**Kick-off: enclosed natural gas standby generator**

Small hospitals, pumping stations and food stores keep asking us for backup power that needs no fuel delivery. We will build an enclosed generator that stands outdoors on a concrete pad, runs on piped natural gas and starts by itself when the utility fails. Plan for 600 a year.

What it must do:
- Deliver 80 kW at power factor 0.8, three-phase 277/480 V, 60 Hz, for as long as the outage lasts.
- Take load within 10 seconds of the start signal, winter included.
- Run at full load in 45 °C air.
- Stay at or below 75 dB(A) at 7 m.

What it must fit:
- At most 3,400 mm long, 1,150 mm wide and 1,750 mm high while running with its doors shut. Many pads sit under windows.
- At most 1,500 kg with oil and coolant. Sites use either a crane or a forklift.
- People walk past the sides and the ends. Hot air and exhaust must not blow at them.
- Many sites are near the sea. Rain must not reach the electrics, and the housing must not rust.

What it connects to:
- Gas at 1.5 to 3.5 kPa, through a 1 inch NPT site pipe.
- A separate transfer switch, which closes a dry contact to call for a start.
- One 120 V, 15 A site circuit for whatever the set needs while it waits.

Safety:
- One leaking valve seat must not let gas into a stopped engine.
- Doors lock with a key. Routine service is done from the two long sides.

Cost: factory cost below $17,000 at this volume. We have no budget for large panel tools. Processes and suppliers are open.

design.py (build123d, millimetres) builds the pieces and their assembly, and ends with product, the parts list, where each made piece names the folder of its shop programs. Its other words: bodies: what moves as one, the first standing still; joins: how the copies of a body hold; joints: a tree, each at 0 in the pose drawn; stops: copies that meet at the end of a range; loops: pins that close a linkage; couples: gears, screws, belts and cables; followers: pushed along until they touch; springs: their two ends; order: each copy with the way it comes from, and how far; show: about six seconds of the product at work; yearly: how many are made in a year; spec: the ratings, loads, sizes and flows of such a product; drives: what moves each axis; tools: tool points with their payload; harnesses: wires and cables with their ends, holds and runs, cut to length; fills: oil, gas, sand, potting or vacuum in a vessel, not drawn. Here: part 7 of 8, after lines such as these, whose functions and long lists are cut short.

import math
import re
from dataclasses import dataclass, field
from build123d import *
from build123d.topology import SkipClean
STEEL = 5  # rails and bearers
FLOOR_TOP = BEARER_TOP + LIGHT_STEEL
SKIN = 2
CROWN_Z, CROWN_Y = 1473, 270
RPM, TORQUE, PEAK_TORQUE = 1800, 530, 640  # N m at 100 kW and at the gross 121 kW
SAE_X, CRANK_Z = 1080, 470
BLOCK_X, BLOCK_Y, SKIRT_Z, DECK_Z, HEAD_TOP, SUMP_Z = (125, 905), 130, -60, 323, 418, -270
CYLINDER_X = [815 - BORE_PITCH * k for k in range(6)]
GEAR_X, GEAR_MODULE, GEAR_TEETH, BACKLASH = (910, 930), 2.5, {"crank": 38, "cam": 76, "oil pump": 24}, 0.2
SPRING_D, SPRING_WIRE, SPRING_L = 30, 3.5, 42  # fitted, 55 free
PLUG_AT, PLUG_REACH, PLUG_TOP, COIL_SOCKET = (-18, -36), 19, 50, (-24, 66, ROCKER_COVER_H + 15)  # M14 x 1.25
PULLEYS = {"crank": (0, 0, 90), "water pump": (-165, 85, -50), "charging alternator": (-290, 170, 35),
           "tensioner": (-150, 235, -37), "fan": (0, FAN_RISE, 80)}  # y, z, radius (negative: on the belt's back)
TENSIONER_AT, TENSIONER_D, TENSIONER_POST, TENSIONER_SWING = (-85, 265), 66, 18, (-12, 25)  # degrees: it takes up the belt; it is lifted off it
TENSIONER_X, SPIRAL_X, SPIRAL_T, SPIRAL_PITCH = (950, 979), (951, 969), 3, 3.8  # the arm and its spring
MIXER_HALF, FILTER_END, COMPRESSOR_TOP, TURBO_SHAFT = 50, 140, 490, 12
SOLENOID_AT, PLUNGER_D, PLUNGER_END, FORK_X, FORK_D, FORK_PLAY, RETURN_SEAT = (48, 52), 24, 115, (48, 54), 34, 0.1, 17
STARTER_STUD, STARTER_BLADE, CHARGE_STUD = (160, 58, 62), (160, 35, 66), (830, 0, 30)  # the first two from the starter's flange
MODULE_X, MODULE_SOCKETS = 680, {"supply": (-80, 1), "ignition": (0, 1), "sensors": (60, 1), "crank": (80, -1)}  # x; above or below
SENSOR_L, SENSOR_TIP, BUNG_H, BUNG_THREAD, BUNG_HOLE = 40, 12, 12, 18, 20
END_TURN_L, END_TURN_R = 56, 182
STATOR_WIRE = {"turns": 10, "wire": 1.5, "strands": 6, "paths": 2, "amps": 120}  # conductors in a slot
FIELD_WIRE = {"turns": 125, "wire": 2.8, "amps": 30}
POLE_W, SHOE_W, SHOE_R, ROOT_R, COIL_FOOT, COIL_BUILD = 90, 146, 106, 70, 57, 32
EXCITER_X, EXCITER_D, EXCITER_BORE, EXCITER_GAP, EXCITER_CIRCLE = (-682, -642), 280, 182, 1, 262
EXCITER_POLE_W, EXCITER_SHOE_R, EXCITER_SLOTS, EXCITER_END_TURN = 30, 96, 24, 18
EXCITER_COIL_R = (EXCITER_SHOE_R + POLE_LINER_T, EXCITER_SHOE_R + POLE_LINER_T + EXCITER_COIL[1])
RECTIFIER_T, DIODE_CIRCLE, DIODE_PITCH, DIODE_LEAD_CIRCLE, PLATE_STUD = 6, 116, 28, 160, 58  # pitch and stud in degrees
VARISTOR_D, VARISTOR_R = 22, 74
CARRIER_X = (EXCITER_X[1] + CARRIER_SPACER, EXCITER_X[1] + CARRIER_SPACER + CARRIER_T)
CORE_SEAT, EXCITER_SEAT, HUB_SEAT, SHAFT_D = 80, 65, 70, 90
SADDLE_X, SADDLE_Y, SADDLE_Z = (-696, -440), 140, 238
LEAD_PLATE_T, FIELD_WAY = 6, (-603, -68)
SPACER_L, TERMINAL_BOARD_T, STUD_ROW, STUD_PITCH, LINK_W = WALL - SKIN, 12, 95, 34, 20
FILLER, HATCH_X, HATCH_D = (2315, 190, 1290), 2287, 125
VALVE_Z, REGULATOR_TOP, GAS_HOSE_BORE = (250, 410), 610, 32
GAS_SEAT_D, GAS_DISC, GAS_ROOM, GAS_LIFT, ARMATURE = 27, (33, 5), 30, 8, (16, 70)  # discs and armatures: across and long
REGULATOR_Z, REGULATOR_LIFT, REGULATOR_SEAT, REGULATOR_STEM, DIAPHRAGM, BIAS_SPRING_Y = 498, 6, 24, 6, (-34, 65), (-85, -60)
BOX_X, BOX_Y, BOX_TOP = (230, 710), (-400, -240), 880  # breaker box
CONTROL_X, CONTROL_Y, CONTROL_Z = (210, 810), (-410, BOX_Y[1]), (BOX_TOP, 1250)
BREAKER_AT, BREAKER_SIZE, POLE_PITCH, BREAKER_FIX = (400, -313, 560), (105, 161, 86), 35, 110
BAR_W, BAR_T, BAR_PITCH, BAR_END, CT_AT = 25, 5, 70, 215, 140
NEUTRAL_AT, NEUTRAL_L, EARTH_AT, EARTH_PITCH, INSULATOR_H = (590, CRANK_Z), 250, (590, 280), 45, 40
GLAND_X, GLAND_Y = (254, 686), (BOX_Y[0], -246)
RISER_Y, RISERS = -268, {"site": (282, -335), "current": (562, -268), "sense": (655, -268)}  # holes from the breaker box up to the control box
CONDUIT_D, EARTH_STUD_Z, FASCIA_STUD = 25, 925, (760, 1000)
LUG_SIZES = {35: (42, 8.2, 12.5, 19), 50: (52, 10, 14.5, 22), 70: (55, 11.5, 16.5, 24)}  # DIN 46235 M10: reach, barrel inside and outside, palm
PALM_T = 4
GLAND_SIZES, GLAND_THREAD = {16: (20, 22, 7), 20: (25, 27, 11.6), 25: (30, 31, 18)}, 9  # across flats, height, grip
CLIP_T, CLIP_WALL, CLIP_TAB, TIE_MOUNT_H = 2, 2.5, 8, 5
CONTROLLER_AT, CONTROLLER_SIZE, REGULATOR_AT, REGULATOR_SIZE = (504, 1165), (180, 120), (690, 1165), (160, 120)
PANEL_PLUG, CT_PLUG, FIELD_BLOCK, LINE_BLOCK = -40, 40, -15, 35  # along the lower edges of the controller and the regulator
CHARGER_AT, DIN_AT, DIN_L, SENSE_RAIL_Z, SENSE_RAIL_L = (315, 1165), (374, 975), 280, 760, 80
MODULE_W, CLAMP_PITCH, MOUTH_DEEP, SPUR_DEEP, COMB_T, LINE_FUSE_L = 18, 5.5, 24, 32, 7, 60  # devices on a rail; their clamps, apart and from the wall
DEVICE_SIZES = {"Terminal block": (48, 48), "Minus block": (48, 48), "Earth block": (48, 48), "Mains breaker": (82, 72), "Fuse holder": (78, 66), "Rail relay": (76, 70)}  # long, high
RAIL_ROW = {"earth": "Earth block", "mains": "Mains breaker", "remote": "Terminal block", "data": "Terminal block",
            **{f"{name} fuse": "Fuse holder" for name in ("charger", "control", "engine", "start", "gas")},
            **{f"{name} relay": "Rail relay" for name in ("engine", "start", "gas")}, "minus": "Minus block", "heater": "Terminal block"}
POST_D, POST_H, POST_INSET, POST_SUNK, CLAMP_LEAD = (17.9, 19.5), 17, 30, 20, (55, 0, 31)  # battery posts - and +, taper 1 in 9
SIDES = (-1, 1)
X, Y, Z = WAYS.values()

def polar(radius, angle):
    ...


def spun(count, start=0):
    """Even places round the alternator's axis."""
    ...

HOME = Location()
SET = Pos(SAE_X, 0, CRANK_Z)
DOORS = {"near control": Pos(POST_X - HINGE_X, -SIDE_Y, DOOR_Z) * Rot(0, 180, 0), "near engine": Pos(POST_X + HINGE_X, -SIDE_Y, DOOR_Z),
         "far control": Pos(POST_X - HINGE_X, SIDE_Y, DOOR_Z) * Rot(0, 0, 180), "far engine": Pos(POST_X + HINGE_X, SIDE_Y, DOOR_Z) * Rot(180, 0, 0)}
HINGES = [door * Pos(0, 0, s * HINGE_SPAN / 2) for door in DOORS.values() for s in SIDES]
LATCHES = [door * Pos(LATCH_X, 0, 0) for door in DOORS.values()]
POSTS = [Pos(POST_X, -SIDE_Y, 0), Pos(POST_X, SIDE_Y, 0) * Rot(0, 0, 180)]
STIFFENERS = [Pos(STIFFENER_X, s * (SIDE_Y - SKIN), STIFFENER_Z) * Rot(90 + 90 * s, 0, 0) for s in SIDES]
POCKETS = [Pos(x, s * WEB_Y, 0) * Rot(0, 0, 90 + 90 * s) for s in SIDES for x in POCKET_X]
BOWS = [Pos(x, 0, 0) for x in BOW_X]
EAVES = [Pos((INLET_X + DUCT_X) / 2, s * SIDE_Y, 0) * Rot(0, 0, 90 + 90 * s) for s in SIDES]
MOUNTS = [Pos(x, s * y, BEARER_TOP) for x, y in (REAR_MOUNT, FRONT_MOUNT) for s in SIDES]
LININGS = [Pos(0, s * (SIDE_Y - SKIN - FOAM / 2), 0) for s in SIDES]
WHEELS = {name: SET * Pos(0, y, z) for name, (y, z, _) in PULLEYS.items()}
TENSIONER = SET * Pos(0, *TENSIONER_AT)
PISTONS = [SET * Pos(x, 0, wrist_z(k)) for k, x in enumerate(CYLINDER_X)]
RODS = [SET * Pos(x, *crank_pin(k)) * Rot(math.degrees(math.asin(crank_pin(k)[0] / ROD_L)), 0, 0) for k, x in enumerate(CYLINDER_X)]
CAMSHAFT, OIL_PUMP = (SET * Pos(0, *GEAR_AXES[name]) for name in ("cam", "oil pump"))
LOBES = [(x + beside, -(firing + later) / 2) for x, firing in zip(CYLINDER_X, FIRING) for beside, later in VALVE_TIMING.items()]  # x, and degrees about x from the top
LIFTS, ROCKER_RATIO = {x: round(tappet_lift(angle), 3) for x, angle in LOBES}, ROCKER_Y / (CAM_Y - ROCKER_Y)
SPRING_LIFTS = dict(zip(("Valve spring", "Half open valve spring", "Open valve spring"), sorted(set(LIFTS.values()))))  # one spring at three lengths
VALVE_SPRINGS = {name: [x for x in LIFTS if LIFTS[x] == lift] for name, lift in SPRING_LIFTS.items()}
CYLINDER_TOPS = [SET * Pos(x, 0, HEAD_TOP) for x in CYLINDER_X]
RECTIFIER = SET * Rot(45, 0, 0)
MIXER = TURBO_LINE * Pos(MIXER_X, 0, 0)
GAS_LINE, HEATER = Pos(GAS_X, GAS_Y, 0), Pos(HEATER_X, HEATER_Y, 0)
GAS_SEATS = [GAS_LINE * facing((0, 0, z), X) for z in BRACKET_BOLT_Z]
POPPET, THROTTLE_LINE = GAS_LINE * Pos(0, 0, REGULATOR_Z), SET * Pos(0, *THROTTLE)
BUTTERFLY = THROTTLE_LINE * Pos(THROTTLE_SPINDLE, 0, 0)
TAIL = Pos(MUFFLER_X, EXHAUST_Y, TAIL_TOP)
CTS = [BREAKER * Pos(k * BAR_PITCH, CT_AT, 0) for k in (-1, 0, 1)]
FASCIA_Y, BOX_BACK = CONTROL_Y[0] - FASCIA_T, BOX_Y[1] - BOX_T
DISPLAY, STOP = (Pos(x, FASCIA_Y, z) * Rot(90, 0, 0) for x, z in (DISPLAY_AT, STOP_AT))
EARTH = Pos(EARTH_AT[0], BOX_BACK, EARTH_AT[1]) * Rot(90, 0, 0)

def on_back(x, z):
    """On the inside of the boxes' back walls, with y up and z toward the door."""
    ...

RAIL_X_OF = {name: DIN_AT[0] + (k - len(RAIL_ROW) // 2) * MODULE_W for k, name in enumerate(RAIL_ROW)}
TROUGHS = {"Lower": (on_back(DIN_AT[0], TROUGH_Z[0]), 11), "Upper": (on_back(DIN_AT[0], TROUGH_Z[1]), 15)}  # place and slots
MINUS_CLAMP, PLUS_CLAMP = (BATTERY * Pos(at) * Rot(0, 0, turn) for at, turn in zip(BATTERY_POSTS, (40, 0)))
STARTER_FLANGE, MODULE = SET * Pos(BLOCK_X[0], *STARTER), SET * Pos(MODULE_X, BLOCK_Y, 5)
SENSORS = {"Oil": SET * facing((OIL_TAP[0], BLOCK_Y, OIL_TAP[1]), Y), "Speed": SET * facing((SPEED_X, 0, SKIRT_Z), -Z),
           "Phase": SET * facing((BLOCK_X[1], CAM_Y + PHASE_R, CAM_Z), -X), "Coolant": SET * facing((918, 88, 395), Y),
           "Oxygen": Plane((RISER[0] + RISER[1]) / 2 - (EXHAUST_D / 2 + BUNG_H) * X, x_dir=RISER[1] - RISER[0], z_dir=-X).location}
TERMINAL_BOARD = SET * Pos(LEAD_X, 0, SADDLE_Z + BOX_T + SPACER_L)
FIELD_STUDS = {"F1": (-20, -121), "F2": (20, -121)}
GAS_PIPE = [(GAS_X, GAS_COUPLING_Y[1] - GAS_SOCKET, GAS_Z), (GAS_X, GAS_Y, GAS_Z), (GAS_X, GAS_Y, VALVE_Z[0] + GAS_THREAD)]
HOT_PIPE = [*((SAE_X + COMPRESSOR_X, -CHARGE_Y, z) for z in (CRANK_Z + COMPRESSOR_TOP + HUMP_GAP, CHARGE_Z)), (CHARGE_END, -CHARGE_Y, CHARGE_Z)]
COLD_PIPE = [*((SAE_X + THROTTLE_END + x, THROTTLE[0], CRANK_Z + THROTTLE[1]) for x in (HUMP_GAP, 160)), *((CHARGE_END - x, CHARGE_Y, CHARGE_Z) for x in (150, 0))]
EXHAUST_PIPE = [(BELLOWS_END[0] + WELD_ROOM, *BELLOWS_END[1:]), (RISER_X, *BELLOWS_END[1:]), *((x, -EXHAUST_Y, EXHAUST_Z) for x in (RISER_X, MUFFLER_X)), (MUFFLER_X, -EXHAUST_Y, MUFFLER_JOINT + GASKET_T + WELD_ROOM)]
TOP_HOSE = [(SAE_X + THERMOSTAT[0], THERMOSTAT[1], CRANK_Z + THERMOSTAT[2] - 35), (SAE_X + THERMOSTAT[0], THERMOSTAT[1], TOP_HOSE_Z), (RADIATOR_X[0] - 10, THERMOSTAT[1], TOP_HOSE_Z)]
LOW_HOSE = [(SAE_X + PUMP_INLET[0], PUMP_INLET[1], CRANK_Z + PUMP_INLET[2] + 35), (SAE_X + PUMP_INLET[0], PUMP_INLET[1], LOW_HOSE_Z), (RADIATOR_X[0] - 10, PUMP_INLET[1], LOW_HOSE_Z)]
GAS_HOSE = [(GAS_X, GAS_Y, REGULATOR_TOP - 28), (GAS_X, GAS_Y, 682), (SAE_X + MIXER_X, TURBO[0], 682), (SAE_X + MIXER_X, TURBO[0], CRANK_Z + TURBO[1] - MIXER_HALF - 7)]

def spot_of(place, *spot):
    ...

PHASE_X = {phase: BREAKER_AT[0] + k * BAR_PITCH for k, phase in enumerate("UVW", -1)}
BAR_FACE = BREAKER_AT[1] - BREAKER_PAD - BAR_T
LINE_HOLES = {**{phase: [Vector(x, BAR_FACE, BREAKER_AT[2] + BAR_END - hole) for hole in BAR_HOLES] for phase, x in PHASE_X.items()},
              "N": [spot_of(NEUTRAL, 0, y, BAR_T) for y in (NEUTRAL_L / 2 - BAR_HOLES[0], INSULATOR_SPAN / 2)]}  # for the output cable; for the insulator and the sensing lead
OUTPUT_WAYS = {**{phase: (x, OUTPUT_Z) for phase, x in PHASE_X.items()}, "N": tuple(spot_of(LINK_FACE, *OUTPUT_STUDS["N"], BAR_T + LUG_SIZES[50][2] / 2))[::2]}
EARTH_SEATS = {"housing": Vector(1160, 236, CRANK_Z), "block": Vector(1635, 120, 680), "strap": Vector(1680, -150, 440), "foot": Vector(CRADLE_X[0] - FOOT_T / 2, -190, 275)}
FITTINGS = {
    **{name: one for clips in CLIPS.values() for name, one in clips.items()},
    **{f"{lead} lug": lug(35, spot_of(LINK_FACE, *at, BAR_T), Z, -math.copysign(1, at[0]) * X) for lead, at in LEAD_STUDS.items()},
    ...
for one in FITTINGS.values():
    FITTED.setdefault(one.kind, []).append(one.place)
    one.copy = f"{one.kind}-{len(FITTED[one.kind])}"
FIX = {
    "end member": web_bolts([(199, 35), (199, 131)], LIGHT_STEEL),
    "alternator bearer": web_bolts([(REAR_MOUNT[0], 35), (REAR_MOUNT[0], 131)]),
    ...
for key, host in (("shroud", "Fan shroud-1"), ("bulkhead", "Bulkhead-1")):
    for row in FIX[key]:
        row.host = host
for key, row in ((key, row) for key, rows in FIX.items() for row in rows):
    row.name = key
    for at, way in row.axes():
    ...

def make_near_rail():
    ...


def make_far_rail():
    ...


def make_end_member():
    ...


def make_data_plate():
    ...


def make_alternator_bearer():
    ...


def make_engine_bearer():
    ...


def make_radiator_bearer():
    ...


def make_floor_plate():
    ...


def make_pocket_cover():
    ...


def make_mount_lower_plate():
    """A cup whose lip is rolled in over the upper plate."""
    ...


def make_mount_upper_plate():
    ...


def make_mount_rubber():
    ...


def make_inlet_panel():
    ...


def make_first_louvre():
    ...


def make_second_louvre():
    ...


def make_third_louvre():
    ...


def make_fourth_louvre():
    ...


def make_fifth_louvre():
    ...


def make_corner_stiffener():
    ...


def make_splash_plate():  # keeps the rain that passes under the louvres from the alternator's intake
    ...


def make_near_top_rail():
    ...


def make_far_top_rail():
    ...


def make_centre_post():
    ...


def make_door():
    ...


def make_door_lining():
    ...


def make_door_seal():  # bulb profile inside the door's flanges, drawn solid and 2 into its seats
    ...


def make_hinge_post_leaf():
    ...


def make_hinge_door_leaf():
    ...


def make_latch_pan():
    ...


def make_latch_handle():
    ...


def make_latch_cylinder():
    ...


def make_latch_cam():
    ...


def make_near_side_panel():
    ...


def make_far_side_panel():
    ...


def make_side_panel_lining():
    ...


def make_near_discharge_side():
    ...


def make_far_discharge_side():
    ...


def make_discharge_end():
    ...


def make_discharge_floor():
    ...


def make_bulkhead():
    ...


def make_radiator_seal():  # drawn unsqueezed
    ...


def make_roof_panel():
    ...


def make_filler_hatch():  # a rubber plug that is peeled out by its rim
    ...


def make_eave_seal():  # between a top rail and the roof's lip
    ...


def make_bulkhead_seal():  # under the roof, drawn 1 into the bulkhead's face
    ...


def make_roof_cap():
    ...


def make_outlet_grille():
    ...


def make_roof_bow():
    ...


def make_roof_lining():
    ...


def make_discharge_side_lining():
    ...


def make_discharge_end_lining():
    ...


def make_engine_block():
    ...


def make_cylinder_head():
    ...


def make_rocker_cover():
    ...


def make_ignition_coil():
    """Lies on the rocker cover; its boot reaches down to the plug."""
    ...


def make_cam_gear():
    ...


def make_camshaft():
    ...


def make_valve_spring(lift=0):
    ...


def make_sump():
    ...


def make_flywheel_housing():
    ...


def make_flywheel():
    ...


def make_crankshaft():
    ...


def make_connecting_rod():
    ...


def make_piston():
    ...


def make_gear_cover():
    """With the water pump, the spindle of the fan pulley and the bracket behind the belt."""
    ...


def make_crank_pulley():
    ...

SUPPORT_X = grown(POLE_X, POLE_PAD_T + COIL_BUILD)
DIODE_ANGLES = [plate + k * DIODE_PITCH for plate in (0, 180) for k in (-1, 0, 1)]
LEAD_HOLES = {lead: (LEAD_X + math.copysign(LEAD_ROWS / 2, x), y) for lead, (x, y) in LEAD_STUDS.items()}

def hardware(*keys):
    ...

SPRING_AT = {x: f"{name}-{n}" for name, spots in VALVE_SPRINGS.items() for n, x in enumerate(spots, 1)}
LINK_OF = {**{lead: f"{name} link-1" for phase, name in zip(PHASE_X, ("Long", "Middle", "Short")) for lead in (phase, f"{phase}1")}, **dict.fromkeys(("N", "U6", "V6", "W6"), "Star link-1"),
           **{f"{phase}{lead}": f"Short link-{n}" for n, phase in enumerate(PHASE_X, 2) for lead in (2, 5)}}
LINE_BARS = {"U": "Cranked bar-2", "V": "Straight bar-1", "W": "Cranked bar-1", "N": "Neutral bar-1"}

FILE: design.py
STOPS = [
    *({"joint": f"{name} door", "at": 0, "between": [f"Door seal-{k + 1}", f"Centre post-{k // 2 + 1}"]} for k, name in enumerate(DOORS)),
    *({"joint": f"gas valve {n}", "at": at, "between": [f"Gas plunger-{n}", "Gas valve-1"]} for n in (1, 2) for at in (0, GAS_LIFT)),
    {"joint": "tensioner arm", "at": TENSIONER_SWING[1], "between": ["Tensioner arm-1", "Tensioner base-1"]},
    {"joint": "regulator poppet", "at": 0, "between": ["Regulator poppet-1", "Gas regulator-1"]},
    {"joint": "rain flap", "at": 0, "between": ["Rain cap flap-1", "Tail pipe-1"]},
]
LOOPS = [*({"between": [f"rod {n}", f"piston {n}"], "at": at.position, "axis": X} for n, at in enumerate(PISTONS, 1)),
         {"between": ["starter fork", "starter pinion"], "at": spot_of(STARTER_FLANGE, sum(FORK_X) / 2, 0, 0), "axis": X}]  # the pinion turns in the fork, between its collars
COUPLES = [
    *({"follows": name, "drive": "crank", "between": [f"{name.capitalize()} pulley-1", "Crank pulley-1"], "belt": "Fan belt-1", "crossed": radius < 0}
      for name, (_, _, radius) in PULLEYS.items() if name != "crank"),
    *({"follows": name, "drive": "crank", "ratio": -GEAR_TEETH["crank"] / GEAR_TEETH[wheel], "between": [copy, "Crank gear-1"]}
      for name, wheel, copy in (("camshaft", "cam", "Cam gear-1"), ("oil pump", "oil pump", "Oil pump rotor-1"))),
    {"follows": "oil pump idler", "drive": "oil pump", "ratio": -1, "between": ["Oil pump idler-1", "Oil pump rotor-1"]},
]
FOLLOWERS = [
    *({"joint": f"{name} {n}", "between": pair, "toward": -1} for n in range(1, len(LOBES) + 1) for name, pair in (
        ("pushrod", [f"Pushrod-{n}", "Camshaft-1"]), ("rocker", [f"Rocker arm-{n}", f"Pushrod-{n}"]), ("valve", [f"Poppet valve-{n}", f"Rocker arm-{n}"]))),
]
SPRINGS = [
    *({"copy": SPRING_AT[x], "from": ["frame", spot_of(SET, x, 0, HEAD_TOP)], "to": [f"valve {n}", spot_of(SET, x, 0, HEAD_TOP + SPRING_L - ROCKER_RATIO * lift)]}
      for n, (x, lift) in enumerate(LIFTS.items(), 1)),
    *({"copy": f"Plunger spring-{n}", "from": [f"gas valve {n}", spot_of(at, 0, 0, GAS_DISC[1])], "to": ["frame", spot_of(at, 0, 0, GAS_ROOM)]} for n, at in enumerate(GAS_SEATS, 1)),
    {"copy": "Regulator spring-1", "from": ["regulator poppet", spot_of(POPPET, 0, BIAS_SPRING_Y[0], 0)], "to": ["frame", spot_of(POPPET, 0, BIAS_SPRING_Y[1], 0)]},
    {"copy": "Tensioner spring-1", "from": ["frame", spot_of(TENSIONER, sum(SPIRAL_X) / 2, 2, 0)], "to": ["tensioner arm", spot_of(TENSIONER, sum(SPIRAL_X) / 2, -TENSIONER_D / 2, 0)]},
    {"copy": "Starter spring-1", "from": ["frame", spot_of(STARTER_FLANGE, RETURN_SEAT, *SOLENOID_AT)], "to": ["starter fork", spot_of(STARTER_FLANGE, FORK_X[0], *SOLENOID_AT)]},
]
DRIVES = [
    {"joint": "crank", "by": ["Engine block-1", "Crankshaft-1"], "rated": TORQUE, "peak": PEAK_TORQUE, "speed": 6 * RPM, "brake": False},
    {"joint": "starter", "by": ["Starter motor-1", "Starter armature-1"], "rated": 17, "peak": 45, "speed": 9900, "brake": False},  # cranks at 150 rpm
    {"joint": "starter fork", "by": ["Starter motor-1", "Starter fork-1"], "rated": 60, "peak": 150, "speed": 400, "brake": False},
    {"joint": "throttle", "by": ["Throttle body-1", "Throttle plate-1"], "rated": 0.8, "peak": 2, "speed": 800, "brake": False},
    *({"joint": f"gas valve {n}", "by": ["Gas valve-1", f"Gas plunger-{n}"], "rated": 25, "peak": 40, "speed": 200, "brake": False} for n in (1, 2)),
]
GAS_OPEN = {"gas valve 1": GAS_LIFT, "gas valve 2": GAS_LIFT, "regulator poppet": REGULATOR_LIFT}
GAS_SHUT = dict.fromkeys(GAS_OPEN, 0)
MATES = [
    ["Flywheel housing-1", "SAE housing 3"], ["Drive adaptor-1", "SAE adaptor 3"], ["Flywheel-1", "SAE flywheel 11.5"], ["Coupling disc-2", "SAE disc 11.5"],
    ["Straight bar-2", "bar end 25"], ["Neutral bar-1", "bar end 25"], ["Cable lug 50-1", "lug M10"], ["Gland plate-1", "gland hole M63"], ["Gland plate-1", "gland hole M25", [EARTH_AT[0], sum(GLAND_Y) / 2, FLOOR_TOP + SKIN], Z],
    ["Fascia-1", "22 mm hole"], ["DIN rail-1", "DIN rail"], ["Fuse holder-1", "DIN foot"], ["Battery-1", "battery post +"], ["Battery-1", "battery post -"]]
FLOWS = [
    {"of": "natural gas", "bar": 0.035, "in": Vector(GAS_PIPE[0]) + 5 * Y, "out": GAS_HOSE[-1], "open": GAS_OPEN, "shut": GAS_SHUT, "bore": REGULATOR_SEAT},
    {"of": "natural gas and air mixture", "bar": 1, "in": HOT_PIPE[0], "out": COLD_PIPE[0], "bore": 50},
    {"of": "coolant", "bar": 1, "in": TOP_HOSE[0], "out": LOW_HOSE[0], "bore": 38},
    {"of": "exhaust gas", "bar": 0.085, "in": EXHAUST_PIPE[0], "out": spot_of(TAIL, 0, 0, -10), "bore": 68}]


# ---- Wiring
RELAYS = ("gas", "engine", "start")
PANEL_NETS = ("BATTERY", "GND", "COILS", "GAS_COIL", "ENGINE_COIL", "START_COIL", "CAN_H", "CAN_L", "REMOTE", "GND")
LINK_NETS = ("SENSE_W", "SENSE_V", "SENSE_U", "SENSE_N", "+12V", "GND", "PWM")
DISPLAY_NETS, STOP_NETS = ("+12V", "GND", "CAN_H", "CAN_L"), ("+12V", "COILS", "STOP", "GND")

LINE_COLOURS = {"U": "brown", "V": "orange", "W": "yellow", "N": "grey"}
MAINS_COLOURS = {"MAINS_L": "black", "MAINS_N": "white", "PE": "green-yellow"}
SIGNAL_COLOURS = {"+12V": "red", "BATTERY": "red", "GND": "black", "CAN_H": "yellow", "CAN_L": "green", "COILS": "orange"}
LOOM = "conduit 13"
HOLDS = {**{name: {"by": one.copy, "at": one.at(0, 0, one.size / 2 + CLIP_WALL), "along": one.ways.y_dir} for name, one in FITTINGS.items() if "clip" in one.kind},
         **{name: {"by": one.copy, "at": one.at(0, 0, GLAND_SIZES[one.size][1] - 4), "along": one.ways.z_dir} for name, one in FITTINGS.items() if "gland" in one.kind},
         **{name: {"tie": one.copy, "at": one.at(0, 0, TIE_MOUNT_H + 4), "along": one.ways.y_dir} for name, one in FITTINGS.items() if one.kind == "Tie mount"}}


def end(on, by, at, out, **more):
    return {"on": on, "by": by, "at": at, "out": out, **more}


def lug_end(name, on):
    one = FITTINGS[name]
    reach, _, outside, _ = LUG_SIZES[one.size]
    return end(on, "ring M10", one.at(reach, 0, outside / 2), one.ways.x_dir, drawn=one.copy, fitted_in_place=True)  # crimped after threading


def clamp_end(name, side, deep=MOUTH_DEEP):
    """The upper (1) or lower (-1) clamps of a device on a rail."""
    one = FITTINGS[name]
    return end(one.copy, "ferrule", one.at(0, side * DEVICE_SIZES[one.kind][0] / 2, deep), side * Z, row=X, pitch=CLAMP_PITCH)


def board_end(board, ref, **more):
    return {"board": f"{board} board-1", "ref": ref, **more}


def loose(*via, **more):
    """Ends and holds with the free length to the next, and the points that the fitter leads it by."""
    return {"via": via, **more}


def dressed(start, *via, **more):
    stops = [start, *via]
    return {"via": [word for stop in stops[:-1] for word in ([stop, 0] if isinstance(stop, str) else [stop])] + stops[-1:], "dressed": True, **more}


def harness(name, after, ends, runs, wires=(), forks=None, **more):
    """forks are the breakouts, each with its place and its way."""
    holds = {stop: HOLDS[stop] for run in runs for stop in run["via"] if isinstance(stop, str) and stop in HOLDS and stop not in ends}
    holds.update({fork: {"at": at, "along": along} for fork, (at, along) in (forks or {}).items()})
    return {"name": name, "after": after, "ends": ends, "holds": holds, "runs": runs, "wires": wires, **more}


def on_axis(frame, x, radius, angle):
    return spot_of(frame, x, *polar(radius, angle))


def outward(frame, angle):
    return on_axis(frame, 0, 1, angle) - frame.position


def rectifier_leads():
    tag, face = CARRIER_X[1] + RECTIFIER_T + 18, CARRIER_X[1] + RECTIFIER_T
    ends, runs, wires = {}, [], []
    for k, angle in enumerate(DIODE_ANGLES):
        ends[f"winding {k}"] = end("Exciter winding-1", "lead", on_axis(RECTIFIER, EXCITER_X[1] + EXCITER_END_TURN, DIODE_LEAD_CIRCLE / 2, angle), X)
        ends[f"diode {k}"] = end(f"Diode-{k + 1}", "solder", on_axis(RECTIFIER, tag, DIODE_CIRCLE / 2 + 1, angle), outward(RECTIFIER, angle))
        runs.append(dressed(f"winding {k}", on_axis(RECTIFIER, tag, DIODE_LEAD_CIRCLE / 2, angle), f"diode {k}"))
        wires.append([f"EXCITER_{k % 3 + 1}", f"winding {k}.1", f"diode {k}.1", "2.5 mm2 silicone white", 17.5])
    for s, net in zip(SIDES, ("FIELD-", "FIELD+")):
        angle = 90 - s * (90 - PLATE_STUD)
        ends[f"varistor {net}"] = end("Varistor-1", "lead", spot_of(RECTIFIER, face + 3, s * VARISTOR_D / 2, VARISTOR_R), outward(RECTIFIER, 90 - 90 * s))
        ends[f"plate {net}"] = end(f"Rectifier plate-{1 + (s < 0)}", "ring M6", on_axis(RECTIFIER, face, DIODE_CIRCLE / 2, angle), outward(RECTIFIER, angle), row=X)
        runs.append(dressed(f"varistor {net}", on_axis(RECTIFIER, face + 3, VARISTOR_R / math.sin(math.radians(PLATE_STUD)), angle), f"plate {net}"))
        wires.append([net, f"varistor {net}.1", f"plate {net}.1", "0.75 mm2 silicone blue", 0.01])
    return harness("Rectifier leads", "@rectifier", ends, runs, wires)


def field_leads():
    """The four coils in series, wound with the poles alternating, between the two rectifier plates. Glass tape bands each link to the shaft."""
    radius, band, poles = COIL_FOOT + COIL_BUILD, SHAFT_D / 2 + 3.5, spun(4)
    ends, runs, wires, holds = {}, [], [], {}
    for net, plate, coil, angle in (("FIELD+", 1, 4, -PLATE_STUD), ("FIELD-", 2, 3, 180 + PLATE_STUD)):
        ends[f"plate {plate}"] = end(f"Rectifier plate-{plate}", "ring M6", on_axis(RECTIFIER, CARRIER_X[1] + RECTIFIER_T, DIODE_CIRCLE / 2, angle), outward(RECTIFIER, angle), row=X)
        ends[f"coil {coil}"] = end(f"Field coil-{coil}", "lead", on_axis(RECTIFIER, SUPPORT_X[0], SHOE_R - 6, angle), -X)
        runs.append(dressed(f"plate {plate}", on_axis(RECTIFIER, CARRIER_X[1] + RECTIFIER_T + 3, SHOE_R - 6, angle), f"coil {coil}"))
        wires.append([net, f"plate {plate}.1", f"coil {coil}.1", f"6 mm2 silicone {('red', 'black')[plate - 1]}", FIELD_WIRE["amps"]])
    for k in (3, 0, 1):
        pair = {f"finish {k + 1}": (k, -10), f"start {(k + 1) % 4 + 1}": ((k + 1) % 4, 10)}
        hold, x = f"band {k + 1}", SUPPORT_X[1] + 45
        holds[hold] = {"by": "tape", "on": "Rotor shaft-1", "at": on_axis(poles[k], x, band, 135), "along": outward(poles[k], 225)}
        ends.update({name: end(f"Field coil-{n + 1}", "lead", spot_of(poles[n], SUPPORT_X[1], y, radius), X) for name, (n, y) in pair.items()})
        (first, second), beside = pair, [holds[hold]["at"] + holds[hold]["along"] * (s * 26) for s in SIDES]
        runs.append(dressed(first, ends[first]["at"] + 18 * X, beside[0], hold, beside[1], ends[second]["at"] + 18 * X, second))
        wires.append([f"POLE_{k + 1}", f"{first}.1", f"{second}.1", "6 mm2 silicone white", FIELD_WIRE["amps"]])
    return {**harness("Field leads", "@exciter armature", ends, runs, wires), "holds": holds}


def field_stud(net, out):
    return end(FIX["studs"][2].nuts[list(FIELD_STUDS).index(net)], "ring M6", spot_of(TERMINAL_BOARD, *FIELD_STUDS[net], TERMINAL_BOARD_T + 6), out, row=Z)


def exciter_tail(k, side, by="lead"):
    pole = spun(8, 22.5)[k]
    return end(f"Exciter coil-{k + 1}", by, spot_of(pole, EXCITER_X[1] + 10, side * 9, EXCITER_COIL_R[1]), Plane(pole).z_dir)


def exciter_links():
    ends = {f"{name} {k}": exciter_tail((k + step) % 8, side) for k in range(1, 8) for name, step, side in (("finish", 0, -1), ("start", 1, 1))}
    runs = [dressed(f"finish {k}", *(ends[f"{name} {k}"]["at"] + ends[f"{name} {k}"]["out"] * 16 for name in ("finish", "start")), f"start {k}") for k in range(1, 8)]
    return harness("Exciter links", "Exciter coil-8", ends, runs, [[f"EXCITER_POLE_{k}", f"finish {k}.1", f"start {k}.1", "1 mm2 silicone white", 2] for k in range(1, 8)])


def exciter_leads():
    hole, deck = spot_of(SET, *FIELD_WAY, SADDLE_Z), spot_of(TERMINAL_BOARD, 0, 0, TERMINAL_BOARD_T + 8).Z
    ends = {"coil F1": exciter_tail(0, -1), "coil F2": exciter_tail(1, 1), **{f"stud {net}": field_stud(net, way) for net, way in zip(FIELD_STUDS, (-X, Y))}}
    over = {net: Vector(ends[f"stud {net}"]["at"].X, ends[f"stud {net}"]["at"].Y, deck) for net in FIELD_STUDS}
    runs = [*(dressed(f"coil {net}", ends[f"coil {net}"]["at"] + ends[f"coil {net}"]["out"] * 18, hole - 95 * Z, "low") for net in FIELD_STUDS), dressed("low", "high", cover="sleeve"),
            dressed("high", (hole.X, hole.Y, deck), (hole.X, over["F1"].Y, deck), "stud F1"), dressed("high", (hole.X, hole.Y, deck), (over["F2"].X, hole.Y, deck), "stud F2")]
    return harness("Exciter leads", "@terminal board", ends, runs, [[net, f"coil {net}.1", f"stud {net}.1", f"1 mm2 silicone {colour}", 2] for net, colour in zip(FIELD_STUDS, ("red", "black"))],
                   {"low": (hole - 70 * Z, Z), "high": (hole + 30 * Z, Z)})


def stator_leads():
    ends, runs = {}, []
    for lead, (x, y) in LEAD_HOLES.items():
        ends[lead] = end("Stator winding-1", "lead", spot_of(SET, x, y, math.sqrt(END_TURN_R ** 2 - y ** 2)), Z)
        ends[f"{lead} lug"] = lug_end(f"{lead} lug", LINK_OF[lead])
        runs.append(dressed(lead, (SAE_X + x, y, ends[f"{lead} lug"]["at"].Z), f"{lead} lug"))
    nets = {lead: {"1": lead[0], "6": "N"}.get(lead[1], lead[0] + "_MID") for lead in LEAD_HOLES}
    return harness("Stator leads", FITTINGS["W5 lug"].copy, ends, runs, [[nets[lead], f"{lead}.1", f"{lead} lug.1", "35 mm2 silicone black", STATOR_WIRE["amps"]] for lead in LEAD_HOLES])


def output_cables():
    """The glands on the breaker box grip the phases. They slide in the terminal box's grommets and lie in a slack bow behind them, which takes the power unit's sway."""
    ends, runs = {}, []
    for (line, (x, z)), long in zip(OUTPUT_WAYS.items(), (345, 320, 305, 405)):
        ends[line], ends[f"{line} bar"] = lug_end(f"{line} lug", LINK_OF[line]), lug_end(f"{line} bar lug", LINE_BARS[line])
        (x0, y0, _), (x1, y1, _), eye = ends[line]["at"], ends[f"{line} bar"]["at"], FITTINGS[f"{line} grommet"].at(0, 0, 0)
        runs += ([loose(line, long, eye, FITTINGS["neutral grommet"].at(0, 0, 0), (x + 60, y1 - 15, z + 10), (x1 - 20, y1, z - 20), f"{line} bar")] if line == "N" else
                 [loose(line, long, ((x0 + x) / 2, (y0 + eye.Y) / 2 - 10, z + 22), eye, f"{line} gland"), dressed(f"{line} gland", (x, y1, z), f"{line} bar")])
    return harness("Output cables", FITTINGS["N bar lug"].copy, ends, runs,
                   [[line, f"{line}.1", f"{line} bar.1", f"50 mm2 silicone {colour}", STATOR_WIRE["amps"]] for line, colour in LINE_COLOURS.items()])


def sensing_leads():
    """From the line bars to their fuses, and with the neutral on to the regulator."""
    lane, level, low, wall, (x, y) = BAR_FACE - 22, LINE_HOLES["U"][1].Z, SENSE_RAIL_Z - 70, BOX_BACK - MOUTH_DEEP, RISERS["sense"]
    ends = {"regulator": board_end("Regulator", "J1", out=-Z),
            **{line: end(bolt, "ring M8", holes[1], X, row=-Y) for (line, holes), bolt in zip(LINE_HOLES.items(), hardware("sense rings") + hardware("neutral")[1:])}}
    forks = {"first": ((PHASE_X["V"] + 55, lane, level), X), "second": ((PHASE_X["W"] + 55, lane, level), X), "fuses": ((x - 35, wall, low), X), "riser": ((x, y, 845), Z)}
    tie, last = HOLDS["sense 1"]["at"], HOLDS["sense 2"]["at"]
    runs = [dressed("N", (tie.X, LINE_HOLES["N"][1].Y - 2, LINE_HOLES["N"][1].Z), tie - 60 * Z, "sense 1", tie + 105 * Z, (x, y, 825), "riser"),
            dressed("first", "second", (x - 46, lane, level), (x - 46, wall, low), "fuses", cover="ties"), dressed("riser", (x, y, 910), last - 75 * Z, "sense 2", "regulator", cover="ties")]
    wires = [["N", "N.1", "regulator.1", "1.5 mm2 600 V grey", 2]]
    for pin, (phase, fork) in enumerate(zip(PHASE_X, ("first", "first", "second")), 2):
        fuse, size = FITTINGS[f"{phase} fuse"].place.position.X, f"1.5 mm2 600 V {LINE_COLOURS[phase]}"
        ends.update({f"{phase} in": clamp_end(f"{phase} fuse", -1), f"{phase} out": clamp_end(f"{phase} fuse", 1)})
        runs += [dressed(phase, (PHASE_X[phase] + 24, BAR_FACE - 2, level), (PHASE_X[phase] + 40, lane, level), fork), dressed("fuses", (fuse, wall, low), f"{phase} in"),
                 dressed(f"{phase} out", (fuse, wall, 815), (x, y, 830), "riser")]
        wires += [[phase, f"{phase}.1", f"{phase} in.1", size, 2], [phase, f"{phase} out.1", f"regulator.{pin}", size, 2]]
    return harness("Sensing leads", "@controls", ends, runs, wires, forks)


def current_leads():
    low, lane, (x, y) = BREAKER_AT[2] + CT_AT - 45, BREAKER_AT[1] - 67, RISERS["current"]
    ends = {"controller": board_end("Controller", "J2", fitted_in_place=True),
            **{phase: end(f"Current transformer-{n}", "ferrule", spot_of(at, 0, -15, 67), -Z, row=X, pitch=10) for n, (phase, at) in enumerate(zip(PHASE_X, CTS), 1)}}
    tie, last = HOLDS["current 1"]["at"], HOLDS["current 2"]["at"]
    runs = [*(dressed(phase, (PHASE_X[phase], lane, low), fork, cover="twisted") for phase, fork in zip(PHASE_X, ("first", "first", "second"))), dressed("first", "second", cover="ties"),
            dressed("second", (x, lane, low), (x, tie.Y, low), "current 1", tie + 90 * Z, (x, y, 855), (x, y, 910), last - 70 * Z, "current 2", "controller", cover="ties")]
    wires = [[net, f"{phase}.{pin}", f"controller.{2 * k + pin}", f"1 mm2 600 V {colour}", 0.8]
             for k, phase in enumerate(PHASE_X) for pin, net, colour in ((1, f"CT_{phase}", "violet"), (2, "GND", "black"))]
    return harness("Current leads", "@controls", ends, runs, wires, {name: ((PHASE_X[phase] + 25, lane, low), X) for name, phase in (("first", "V"), ("second", "W"))})


def field_cable():
    inlet, outlet = HOLDS["exciter gland"]["at"], HOLDS["field gland"]["at"]
    ends = {"regulator": board_end("Regulator", "J2", out=-Z), **{net: field_stud(net, -Y) for net in FIELD_STUDS}}
    runs = [dressed("regulator", (outlet.X, BOX_BACK - 15, 1075), outlet + (0, -62, 45), outlet - 62 * Y, "field gland", cover="sleeve"),
            loose("field gland", 340, outlet + (10, 70, -20), inlet + (70, 10, 40), "exciter gland", cover="sleeve"), dressed("exciter gland", "fork", cover="sleeve"),
            *(dressed(net, ends[net]["at"] + (0, -30, 2), (ends[net]["at"].X + 20, inlet.Y, inlet.Z), "fork") for net in FIELD_STUDS)]
    return harness("Field cable", "@controls", ends, runs, [["F1", "regulator.2", "F1.1", "1.5 mm2 silicone red", 2], ["F2", "regulator.1", "F2.1", "1.5 mm2 silicone black", 2]],
                   {"fork": (inlet - 85 * X, X)})


def signal_wires(nets, *pins):
    return [[net, f"controller.{n}", pin, f"AWG22 {SIGNAL_COLOURS.get(net, 'blue')}", 0.3] for n, (net, pin) in enumerate(zip(nets, pins), 1)]


def board_leads():
    contacts = {name: end("Stop button contacts-1", "ferrule", spot_of(STOP, 0, s * 19, -39), s * Z, row=X, pitch=10) for name, s in zip(("lower", "upper"), SIDES)}
    fork = spot_of(STOP, 0, 0, -85)
    return [harness("Regulator link", "Regulator board-1", {"controller": board_end("Controller", "J3"), "regulator": board_end("Regulator", "J3")},
                    [loose("controller", 85, "regulator")], signal_wires(LINK_NETS, *(f"regulator.{n}" for n in range(1, 8)))),
            harness("Display lead", "@controls", {"controller": board_end("Controller", "J4"), "display": end("Display unit-1", "JST XH 4", spot_of(DISPLAY, 0, 0, -39), Y, row=X)},
                    [loose("controller", 240, spot_of(DISPLAY, 75, 10, -85), "display", cover="twisted")], signal_wires(DISPLAY_NETS, *(f"display.{n}" for n in range(1, 5)))),
            harness("Stop lead", "@controls", {"controller": board_end("Controller", "J5"), **contacts},
                    [loose("controller", 260, fork + (-60, 25, -10), "fork", cover="twisted"), *(loose("fork", 90, fork + (0, -22, s * 42), name) for name, s in zip(contacts, SIDES))],
                    signal_wires(STOP_NETS, "upper.1", "lower.1", "upper.2", "lower.2"), {"fork": (fork, Y)})]


def in_duct(duct, x):
    return Vector(x, BOX_BACK - MOUTH_DEEP, TROUGHS[duct][0].position.Z)


def ducted(duct, drops, first, last=None):
    """Runs and breakouts of a bundle along a duct from its first end to its last, which takes in the others; each comes through the slot at its x."""
    forks = {f"slot {x:g}": (in_duct(duct, x + 11), X) for x in sorted(x for name, x in drops.items() if name not in (first, last))}
    outer = {first: list(forks)[0], last: list(forks)[-1]}
    runs = [dressed(name, in_duct(duct, x), outer.get(name, f"slot {x:g}")) for name, x in drops.items()]
    for run in runs:
        if abs(run["via"][2].X - forks[run["via"][-1]][0].X) > 3 * MODULE_W:
            run["in"] = f"{duct} duct-1"
    return runs + [{**dressed(*forks), "in": f"{duct} duct-1"}] * (len(forks) > 1), forks


def panel_wiring():
    devices = [name for name in RAIL_ROW if name not in ("earth", "mains", "heater")]
    charger = lambda name: end("Battery charger-1", "lead", spot_of(on_back(RAIL_X_OF[name], CHARGER_AT[1]), 0, -52, MOUTH_DEEP), -Z, row=X, pitch=3.5)
    ends = {"controller": board_end("Controller", "J1"), "charger": charger("charger fuse"), **{name: clamp_end(name, 1) for name in devices}}
    drops = {**{name: RAIL_X_OF[name] for name in devices}, "charger": RAIL_X_OF["charger fuse"], "controller": CONTROLLER_AT[0] + PANEL_PLUG}
    runs, forks = ducted("Upper", drops, "remote", "minus")
    pins = ("control fuse.1", "minus.1", "gas relay.2", *(f"{name} relay.3" for name in RELAYS), "data.1", "data.2", "remote.1", "remote.2")
    wires = [*([net, f"controller.{n}", pin, f"0.75 mm2 {SIGNAL_COLOURS.get(net, 'blue')}", 0.7] for n, (net, pin) in enumerate(zip(PANEL_NETS, pins), 1)),
             *(["COILS", f"{a} relay.2", f"{b} relay.2", "0.75 mm2 orange", 0.2] for a, b in (("gas", "start"), ("start", "engine"))),
             *([f"{name.upper()}_FEED", f"{name} fuse.1", f"{name} relay.1", f"{size} mm2 red", amps] for name, size, amps in zip(RELAYS, (1.5, 2.5, 2.5), (3, 8, 10))),
             ["CHARGE", "charger.1", "charger fuse.1", "1.5 mm2 red", 6], ["GND", "charger.2", "minus.2", "1.5 mm2 black", 6]]
    mains_runs, mains_forks = ducted("Upper", {**{name: RAIL_X_OF[name] for name in ("earth", "mains", "heater")}, **dict.fromkeys(("spur", "charger"), RAIL_X_OF["mains"])}, "earth", "heater")
    mains = [[net, f"earth.{k}" if net == "PE" else f"{source}.{n}", f"{to}.{n}", f"1.5 mm2 600 V {colour}", *[amps] * (net != "PE")]
             for k, (source, to, amps) in enumerate((("spur", "charger", 1.2), ("mains", "heater", 8.3)), 1) for n, (net, colour) in enumerate(MAINS_COLOURS.items(), 1)]
    mains_ends = {"charger": charger("mains"), "spur": clamp_end("mains", 1, SPUR_DEEP), **{name: clamp_end(name, 1) for name in ("earth", "mains", "heater")}}
    return [harness("Panel wiring", "Fuse comb-1", ends, runs, wires, forks),
            harness("Mains wiring", "Fuse comb-1", mains_ends, mains_runs, mains, mains_forks)]


def heater_cable():
    top, foot, entry = HOLDS["heater gland"]["at"], HOLDS["heater 3"]["at"], spot_of(HEATER, 0, 0, 245)
    runs = [loose("block", 195, (505, -320, 905), "heater tie", 215, top + (-35, 0, 80), "heater gland", 184, "heater 1", 282, "heater 2", 320, (BOX_X[1] + 25, foot.Y, 230),
                  "heater 3", 322, "heater 4", 332, "heater 5", 170, entry - (20, 15, 55), "heater")]
    cores = [[net, str(n), str(n), colour, *[8.3] * (net != "PE")] for n, (net, colour) in enumerate(MAINS_COLOURS.items(), 1)]
    return harness("Heater cable", "@controls", {"block": clamp_end("heater", -1), "heater": end("Coolant heater-1", "mould", entry, -Z)}, runs,
                   cables=[{"kind": "3x1.5 cable", "d": 7, "from": "block", "to": "heater", "cores": cores}])


def module_socket(name, ways):
    x, s = MODULE_SOCKETS[name]
    return end("Engine module-1", f"Deutsch {ways}", spot_of(MODULE, x, 17, s * 74), s * Z, row=X, keyed=f"key of the {name} socket")


def engine_trunk():
    """From the rail to the gas valves, the starter and the engine's module."""
    stud, blade = (spot_of(STARTER_FLANGE, *at) for at in (STARTER_STUD, STARTER_BLADE))
    fuse, outlet, lane, down = HOLDS["fuse"]["at"], HOLDS["trunk gland"]["at"], HOLDS["trunk 2"]["at"], HOLDS["gas gland"]["at"] + 58 * Z
    devices = ("data", "engine relay", "start relay", "gas relay", "minus")
    ends = {**{name: clamp_end(name, -1) for name in devices}, "comb": end("Fuse comb-1", "ferrule", clamp_end("engine fuse", -1)["at"] - COMB_T * Z, -Z),
            "valve": end("Gas valve-1", "Deutsch 2", spot_of(GAS_LINE, -49, 0, sum(VALVE_Z) / 2), -X, row=Y, fitted_in_place=True), "solenoid": end("Starter motor-1", "spade 6.3", blade + 2 * X, X),
            "fuse": end("Line fuse-1", "lead", fuse + LINE_FUSE_L / 2 * X, X), "earth": end("Engine block-1", "ring M8", EARTH_SEATS["block"], -X, row=Y), "module": module_socket("supply", 4)}
    runs, forks = ducted("Lower", {**{name: RAIL_X_OF[name] for name in devices}, "comb": RAIL_X_OF["engine fuse"]}, "data")
    split = Vector(600, -305, down.Z)
    runs += [dressed(list(forks)[-1], in_duct("Lower", 505), split - 55 * X, "split", cover="ties"), dressed("split", split + 20 * X, down - 50 * X, down, "gas gland", cover="sleeve"),
             dressed("split", split + 25 * X, (680, -292, outlet.Z), (outlet.X, -292, outlet.Z), "trunk gland", cover="ties"),
             loose("gas gland", 184, "gas 1", 282, "gas 2", 320, (BOX_X[1] + 25, down.Y, 230), "gas 3", 260, "valve", cover="sleeve"),
             loose("trunk gland", 530, (810, 30, 830), "trunk 1", 292, "trunk 2", 125, "starter", 115, "trunk 3", 45, "supply", 65, "trunk 4", 215, (1672, 140, 700), "module", cover=LOOM),
             dressed("starter", (blade.X + 50, lane.Y, lane.Z), blade + (60, 0, 20), blade + 40 * X, "solenoid"),
             dressed("supply", (fuse.X + 72, lane.Y, lane.Z), fuse + 72 * X, "fuse"), dressed("supply", (fuse.X + 80, lane.Y, lane.Z), EARTH_SEATS["block"] + (-42, 4, 0), "earth")]
    forks.update({"split": (split, X), "starter": ((blade.X + 20, lane.Y, lane.Z), X), "supply": ((fuse.X + 45, lane.Y, lane.Z), X)})
    wires = [["SUPPLY", "fuse.1", "comb.1", "6 mm2 red", 12], ["GND", "earth.1", "minus.1", "6 mm2 black", 6], ["ENGINE", "engine relay.1", "module.1", "2 mm2 red", 8],
             ["GND", "earth.1", "module.2", "2 mm2 black", 8], ["START", "start relay.1", "solenoid.1", "2.5 mm2 white", 10],
             ["GAS", "gas relay.1", "valve.1", "1.5 mm2 violet", 3], ["GND", "minus.2", "valve.2", "1.5 mm2 black", 3]]
    data = {"kind": "2x0.5 twisted pair cable", "d": 4.6, "from": "data", "to": "module", "cores": [["CAN_H", "1", "3", "yellow"], ["CAN_L", "2", "4", "green"]]}
    return harness("Engine trunk", "@controls", ends, runs, wires, forks, cables=[data])


def charging_leads():
    stud, fuse, charger = spot_of(STARTER_FLANGE, *STARTER_STUD), HOLDS["fuse"]["at"], spot_of(WHEELS["charging alternator"], *CHARGE_STUD)
    ends = {"alternator": end("Charging alternator-1", "ring M8", charger, -Z, row=-X), "fuse": end("Line fuse-1", "lead", fuse - LINE_FUSE_L / 2 * X, -X),
            **{name: end("Starter motor-1", "ring M10", stud + PALM_T * X, way, row=X) for name, way in (("starter", Z), ("feed", Y))}}
    runs = [loose("alternator", 270, (1885, -240, 575), "charge 1", 251, "charge 2", 201, "charge 3", 160, "charge 4", 195, (1190, -105, 706), "charge 5", 405, (1195, 170, 706), stud + (-50, 0, 50), "starter"),
            dressed("feed", stud + (7, 35, 0), stud + (75, 35, 0), fuse - 55 * X, "fuse")]
    return harness("Charging leads", FITTINGS["earth lug"].copy, ends, runs, [["B+", "alternator.1", "starter.1", "16 mm2 silicone red", 50], ["B+", "feed.1", "fuse.1", "6 mm2 red", 12]])


def battery_cables():
    ends = {"starter": lug_end("starter lug", "Starter motor-1"), "earth": lug_end("earth lug", "Flywheel housing-1"),
            **{name: end("Battery-1", "screw", spot_of(at, *CLAMP_LEAD), Plane(at).x_dir, drawn=f"{name.capitalize()} clamp-1") for name, at in (("plus", PLUS_CLAMP), ("minus", MINUS_CLAMP))}}
    runs = [loose("plus", 300, "plus 1", 322, "plus 2", 600, (1350, 330, 330), "starter"), loose("minus", 300, (450, 435, 320), "minus 1", 264, (720, 398, 215), "minus 2", 515, (1110, 310, 240), "earth")]
    return harness("Battery cables", "Plus clamp-1", ends, runs,  # 600 A while cranking
                   [["B+", "plus.1", "starter.1", "70 mm2 flex red", 50], ["GND", "minus.1", "earth.1", "70 mm2 flex black", 50]])


def earth_bonds():
    ends = {"engine": end("Engine block-1", "ring M8", EARTH_SEATS["strap"], -Z, row=-Y), "skid": end("Near rail-1", "ring M6", Vector(FIX["skid earth"][0].spots[0]) + STEEL * Y, -X, row=Y),
            "bar": end(hardware("earth")[2], "ring M8", spot_of(EARTH, EARTH_PITCH, 0, BAR_T), X, row=-Y), "frame": end(hardware("foot earth")[0], "ring M8", EARTH_SEATS["foot"], -Y, row=-X)}
    runs = [loose("engine", 585, (1650, -190, 190), (1590, -380, 126), "skid"), loose("bar", 175, FITTINGS["earth grommet"].at(0, 0, 0), "frame")]
    return harness("Earth bonds", "@switchgear", ends, runs, [["PE", f"{a}.1", f"{b}.1", "25 mm2 flex green-yellow"] for a, b in (("engine", "skid"), ("bar", "frame"))])


def box_bonds():
    """From the earth bar to the control box, and from that to its fascia and to the site's protective conductor."""
    (left, right), fascia = FIX["box earths"], FIX["fascia earth"][0]
    inside = lambda row, out: end(row.screws[0], "ring M6", Vector(row.spots[0]) - row.way * row.grip, out, row=-row.way)
    ends = {"bar": end(hardware("earth")[1], "ring M8", spot_of(EARTH, 0, 0, BAR_T), Z, row=-Y), "box": end(right.screws[0], "ring M6", right.spots[0], -Z, row=X),
            "right": inside(right, Z), "fascia": inside(fascia, Z), "left": inside(left, Y), "block": clamp_end("earth", -1)}
    eye = FITTINGS["earth grommet"].at(0, 0, 0) + 8 * Z
    runs = [loose("bar", 400, eye + (-70, 0, 55), eye, eye + (35, 0, 45), "bond 1", 264, "bond 2", 230, "box"),
            loose("right", 275, (CONTROL_X[1] - 30, sum(CONTROL_Y) / 2, FASCIA_STUD[1] + 70), "fascia"), loose("left", 75, "block")]
    return harness("Box bonds", "@controls", ends, runs, [["PE", f"{a}.1", f"{b}.1", f"{size} mm2 flex green-yellow"] for a, b, size in (("bar", "box", 6), ("right", "fascia", 2.5), ("left", "block", 2.5))])


def engine_loom():
    """From the engine's module to its coils, throttle, trim valve and sensors."""
    riser, top = HOLDS["loom 2"]["at"], HOLDS["loom 3"]["at"]
    ends = {"ignition": module_socket("ignition", 12), "sensors": module_socket("sensors", 12), "crank": module_socket("crank", 2),
            **{f"coil {n}": end(f"Ignition coil-{n}", "Superseal 2", spot_of(at, *COIL_SOCKET), Y, row=X, keyed="length of its branch") for n, at in enumerate(CYLINDER_TOPS, 1)},
            **{name.lower(): end(f"{name} sensor-1", "lead" if name == "Oxygen" else "Superseal 2", spot_of(at, 0, 0, SENSOR_L), Plane(at).z_dir, row=Plane(at).x_dir, keyed="length of its branch")
               for name, at in SENSORS.items()},
            "throttle": end("Throttle body-1", "Deutsch 6", spot_of(BUTTERFLY, 39, 0, 72), X, row=Y),
            "trim": end("Gas mixer-1", "Superseal 2", spot_of(MIXER, 0, 34, MIXER_HALF + 46), Y, row=X)}
    forks = {"low": ((1865, *tuple(HOLDS["loom 1"]["at"])[1:]), X), "head": (riser + 40 * Z, Z), **{f"fork {n}": ((SAE_X + x + 35, top.Y, top.Z), X) for n, x in enumerate(CYLINDER_X[1:], 2)}}
    runs = [loose("ignition", 160, "low", cover="braid"), loose("sensors", 110, "low", cover="braid"),
            loose("sensors", 135, (1860, 160, 610), "phase", cover="twisted"), loose("sensors", 250, (1850, 200, 600), (1935, 230, 555), "oil", cover="twisted"),
            loose("crank", 360, (1900, 147, 310), (1995, 125, 295), "speed", cover="twisted"),
            loose("low", 35, "loom 1", 211, "loom 2", 40, "head", 183, "loom 3", 30, "fork 2", 120, "fork 3", 90, "loom 4", 30, "fork 4", 120, "fork 5", 90, "loom 5", 30, "fork 6", cover=LOOM),
            loose("head", 220, (1925, 130, 990), "coil 1"), *(loose(f"fork {n}", 115, f"coil {n}") for n in range(2, 7)), loose("fork 2", 100, (1790, 205, 975), "throttle", cover="braid"),
            loose("head", 120, (1990, 160, 905), "coolant", cover="twisted"), loose("head", 220, (1955, 50, 930), "oxygen 1", 325, (1925, -150, 1040), "oxygen", cover="sleeve"),
            loose("fork 6", 250, (1235, 110, 925), "trim 1", 290, (1250, -110, 960), "trim", cover="sleeve")]
    probes = [*((name, 2, "0.5 mm2 blue", 0.1) for name in ("oil", "phase", "coolant")), ("oxygen", 4, "0.75 mm2 silicone grey", 1), ("trim", 2, "1 mm2 silicone green", 1)]
    sensing = [(f"{name.upper()}_{pin}", f"{name}.{pin}", *wire) for name, count, *wire in probes for pin in range(1, count + 1)]
    wires = [*(["IGNITION", f"coil {n - 1}.1" if n > 1 else "ignition.7", f"coil {n}.1", "1 mm2 red", 3] for n in range(1, 7)),
             *([f"SPARK_{n}", f"ignition.{n}", f"coil {n}.2", "0.75 mm2 white", 0.5] for n in range(1, 7)),
             *([net, f"ignition.{7 + n}", f"throttle.{n}", "0.5 mm2 brown", 2 if n < 3 else 0.1] for n, net in enumerate(("THROTTLE_A", "THROTTLE_B", "+5V", "THROTTLE_ANGLE", "SIGNAL_GND"), 1)),
             *([net, f"sensors.{n}", *wire] for n, (net, *wire) in enumerate(sensing, 1)), *([f"SPEED_{n}", f"crank.{n}", f"speed.{n}", "0.5 mm2 blue", 0.1] for n in (1, 2))]
    return harness("Engine loom", "Oxygen sensor-1", ends, runs, wires, forks)


HARNESSES = [rectifier_leads(), field_leads(), exciter_links(), exciter_leads(), stator_leads(), output_cables(), sensing_leads(), current_leads(), field_cable(),
             *board_leads(), *panel_wiring(), heater_cable(), engine_trunk(), charging_leads(), battery_cables(), earth_bonds(), box_bonds(), engine_loom()]


def placed(piece, places):
    return [at * piece for at in places]


def valve_springs(name):
    return placed(make_valve_spring(SPRING_LIFTS[name]), [SET * Pos(x, 0, HEAD_TOP) for x in VALVE_SPRINGS[name]])


if __name__ == "__main__":
    assembly = Compound(children=[
        HOME * make_near_rail(),  # Near rail-1
        HOME * make_far_rail(),  # Far rail-1
        HOME * make_end_member(),  # End member-1
        HOME * make_data_plate(),  # Data plate-1
        HOME * make_alternator_bearer(),  # Alternator bearer-1
        HOME * make_engine_bearer(),  # Engine bearer-1
        HOME * make_radiator_bearer(),  # Radiator bearer-1
        HOME * make_floor_plate(),  # Floor plate-1
        *placed(make_pocket_cover(), POCKETS),  # Pocket cover
        *placed(make_mount_lower_plate(), MOUNTS),  # Mount lower plate
        *placed(make_mount_rubber(), MOUNTS),  # Mount rubber
        *placed(make_mount_upper_plate(), MOUNTS),  # Mount upper plate
        HOME * make_inlet_panel(),  # Inlet panel-1
        HOME * make_first_louvre(),  # First louvre-1
        HOME * make_second_louvre(),  # Second louvre-1
        HOME * make_third_louvre(),  # Third louvre-1
        HOME * make_fourth_louvre(),  # Fourth louvre-1
        HOME * make_fifth_louvre(),  # Fifth louvre-1
        *placed(make_corner_stiffener(), STIFFENERS),  # Corner stiffener
        HOME * make_splash_plate(),  # Splash plate-1
        HOME * make_near_top_rail(),  # Near top rail-1
        HOME * make_far_top_rail(),  # Far top rail-1
        *placed(make_centre_post(), POSTS),  # Centre post
        *placed(make_door(), DOORS.values()),  # Door
        *placed(make_door_lining(), DOORS.values()),  # Door lining
        *placed(make_door_seal(), DOORS.values()),  # Door seal
        *placed(make_hinge_post_leaf(), HINGES),  # Hinge post leaf
        *placed(make_hinge_door_leaf(), HINGES),  # Hinge door leaf
        *placed(make_latch_pan(), LATCHES),  # Latch pan
        *placed(make_latch_handle(), LATCHES),  # Latch handle
        *placed(make_latch_cylinder(), LATCHES),  # Latch cylinder
        *placed(make_latch_cam(), LATCHES),  # Latch cam
        HOME * make_near_side_panel(),  # Near side panel-1
        HOME * make_far_side_panel(),  # Far side panel-1
        *placed(make_side_panel_lining(), LININGS),  # Side panel lining
        HOME * make_near_discharge_side(),  # Near discharge side-1
        HOME * make_far_discharge_side(),  # Far discharge side-1
        *placed(make_discharge_side_lining(), LININGS),  # Discharge side lining
        HOME * make_discharge_end(),  # Discharge end-1

        HOME * make_discharge_end_lining(),  # Discharge end lining-1
        HOME * make_discharge_floor(),  # Discharge floor-1
        HOME * make_bulkhead(),  # Bulkhead-1
        HOME * make_radiator_seal(),  # Radiator seal-1
        HOME * make_roof_cap(),  # Roof cap-1
        HOME * make_roof_panel(),  # Roof panel-1
        *placed(make_roof_bow(), BOWS),  # Roof bow
        *placed(make_roof_lining(), BOWS[:2]),  # Roof lining
        *placed(make_eave_seal(), EAVES),  # Eave seal
        HOME * make_bulkhead_seal(),  # Bulkhead seal-1
        Pos(HATCH_X, FILLER[1], CROWN_Z) * make_filler_hatch(),  # Filler hatch-1
        HOME * make_outlet_grille(),  # Outlet grille-1
        SET * make_engine_block(),  # Engine block-1
        SET * make_cylinder_head(),  # Cylinder head-1
        *placed(make_rocker_cover(), CYLINDER_TOPS),  # Rocker cover
        *placed(make_ignition_coil(), CYLINDER_TOPS),  # Ignition coil
        SET * make_sump(),  # Sump-1
        SET * make_flywheel_housing(),  # Flywheel housing-1
        SET * make_gear_cover(),  # Gear cover-1
        SET * make_crankshaft(),  # Crankshaft-1
        SET * make_flywheel(),  # Flywheel-1
        SET * make_crank_pulley(),  # Crank pulley-1
        *placed(make_connecting_rod(), RODS),  # Connecting rod
        *placed(make_piston(), PISTONS),  # Piston
        CAMSHAFT * make_camshaft(),  # Camshaft-1
        CAMSHAFT * make_cam_gear(),  # Cam gear-1
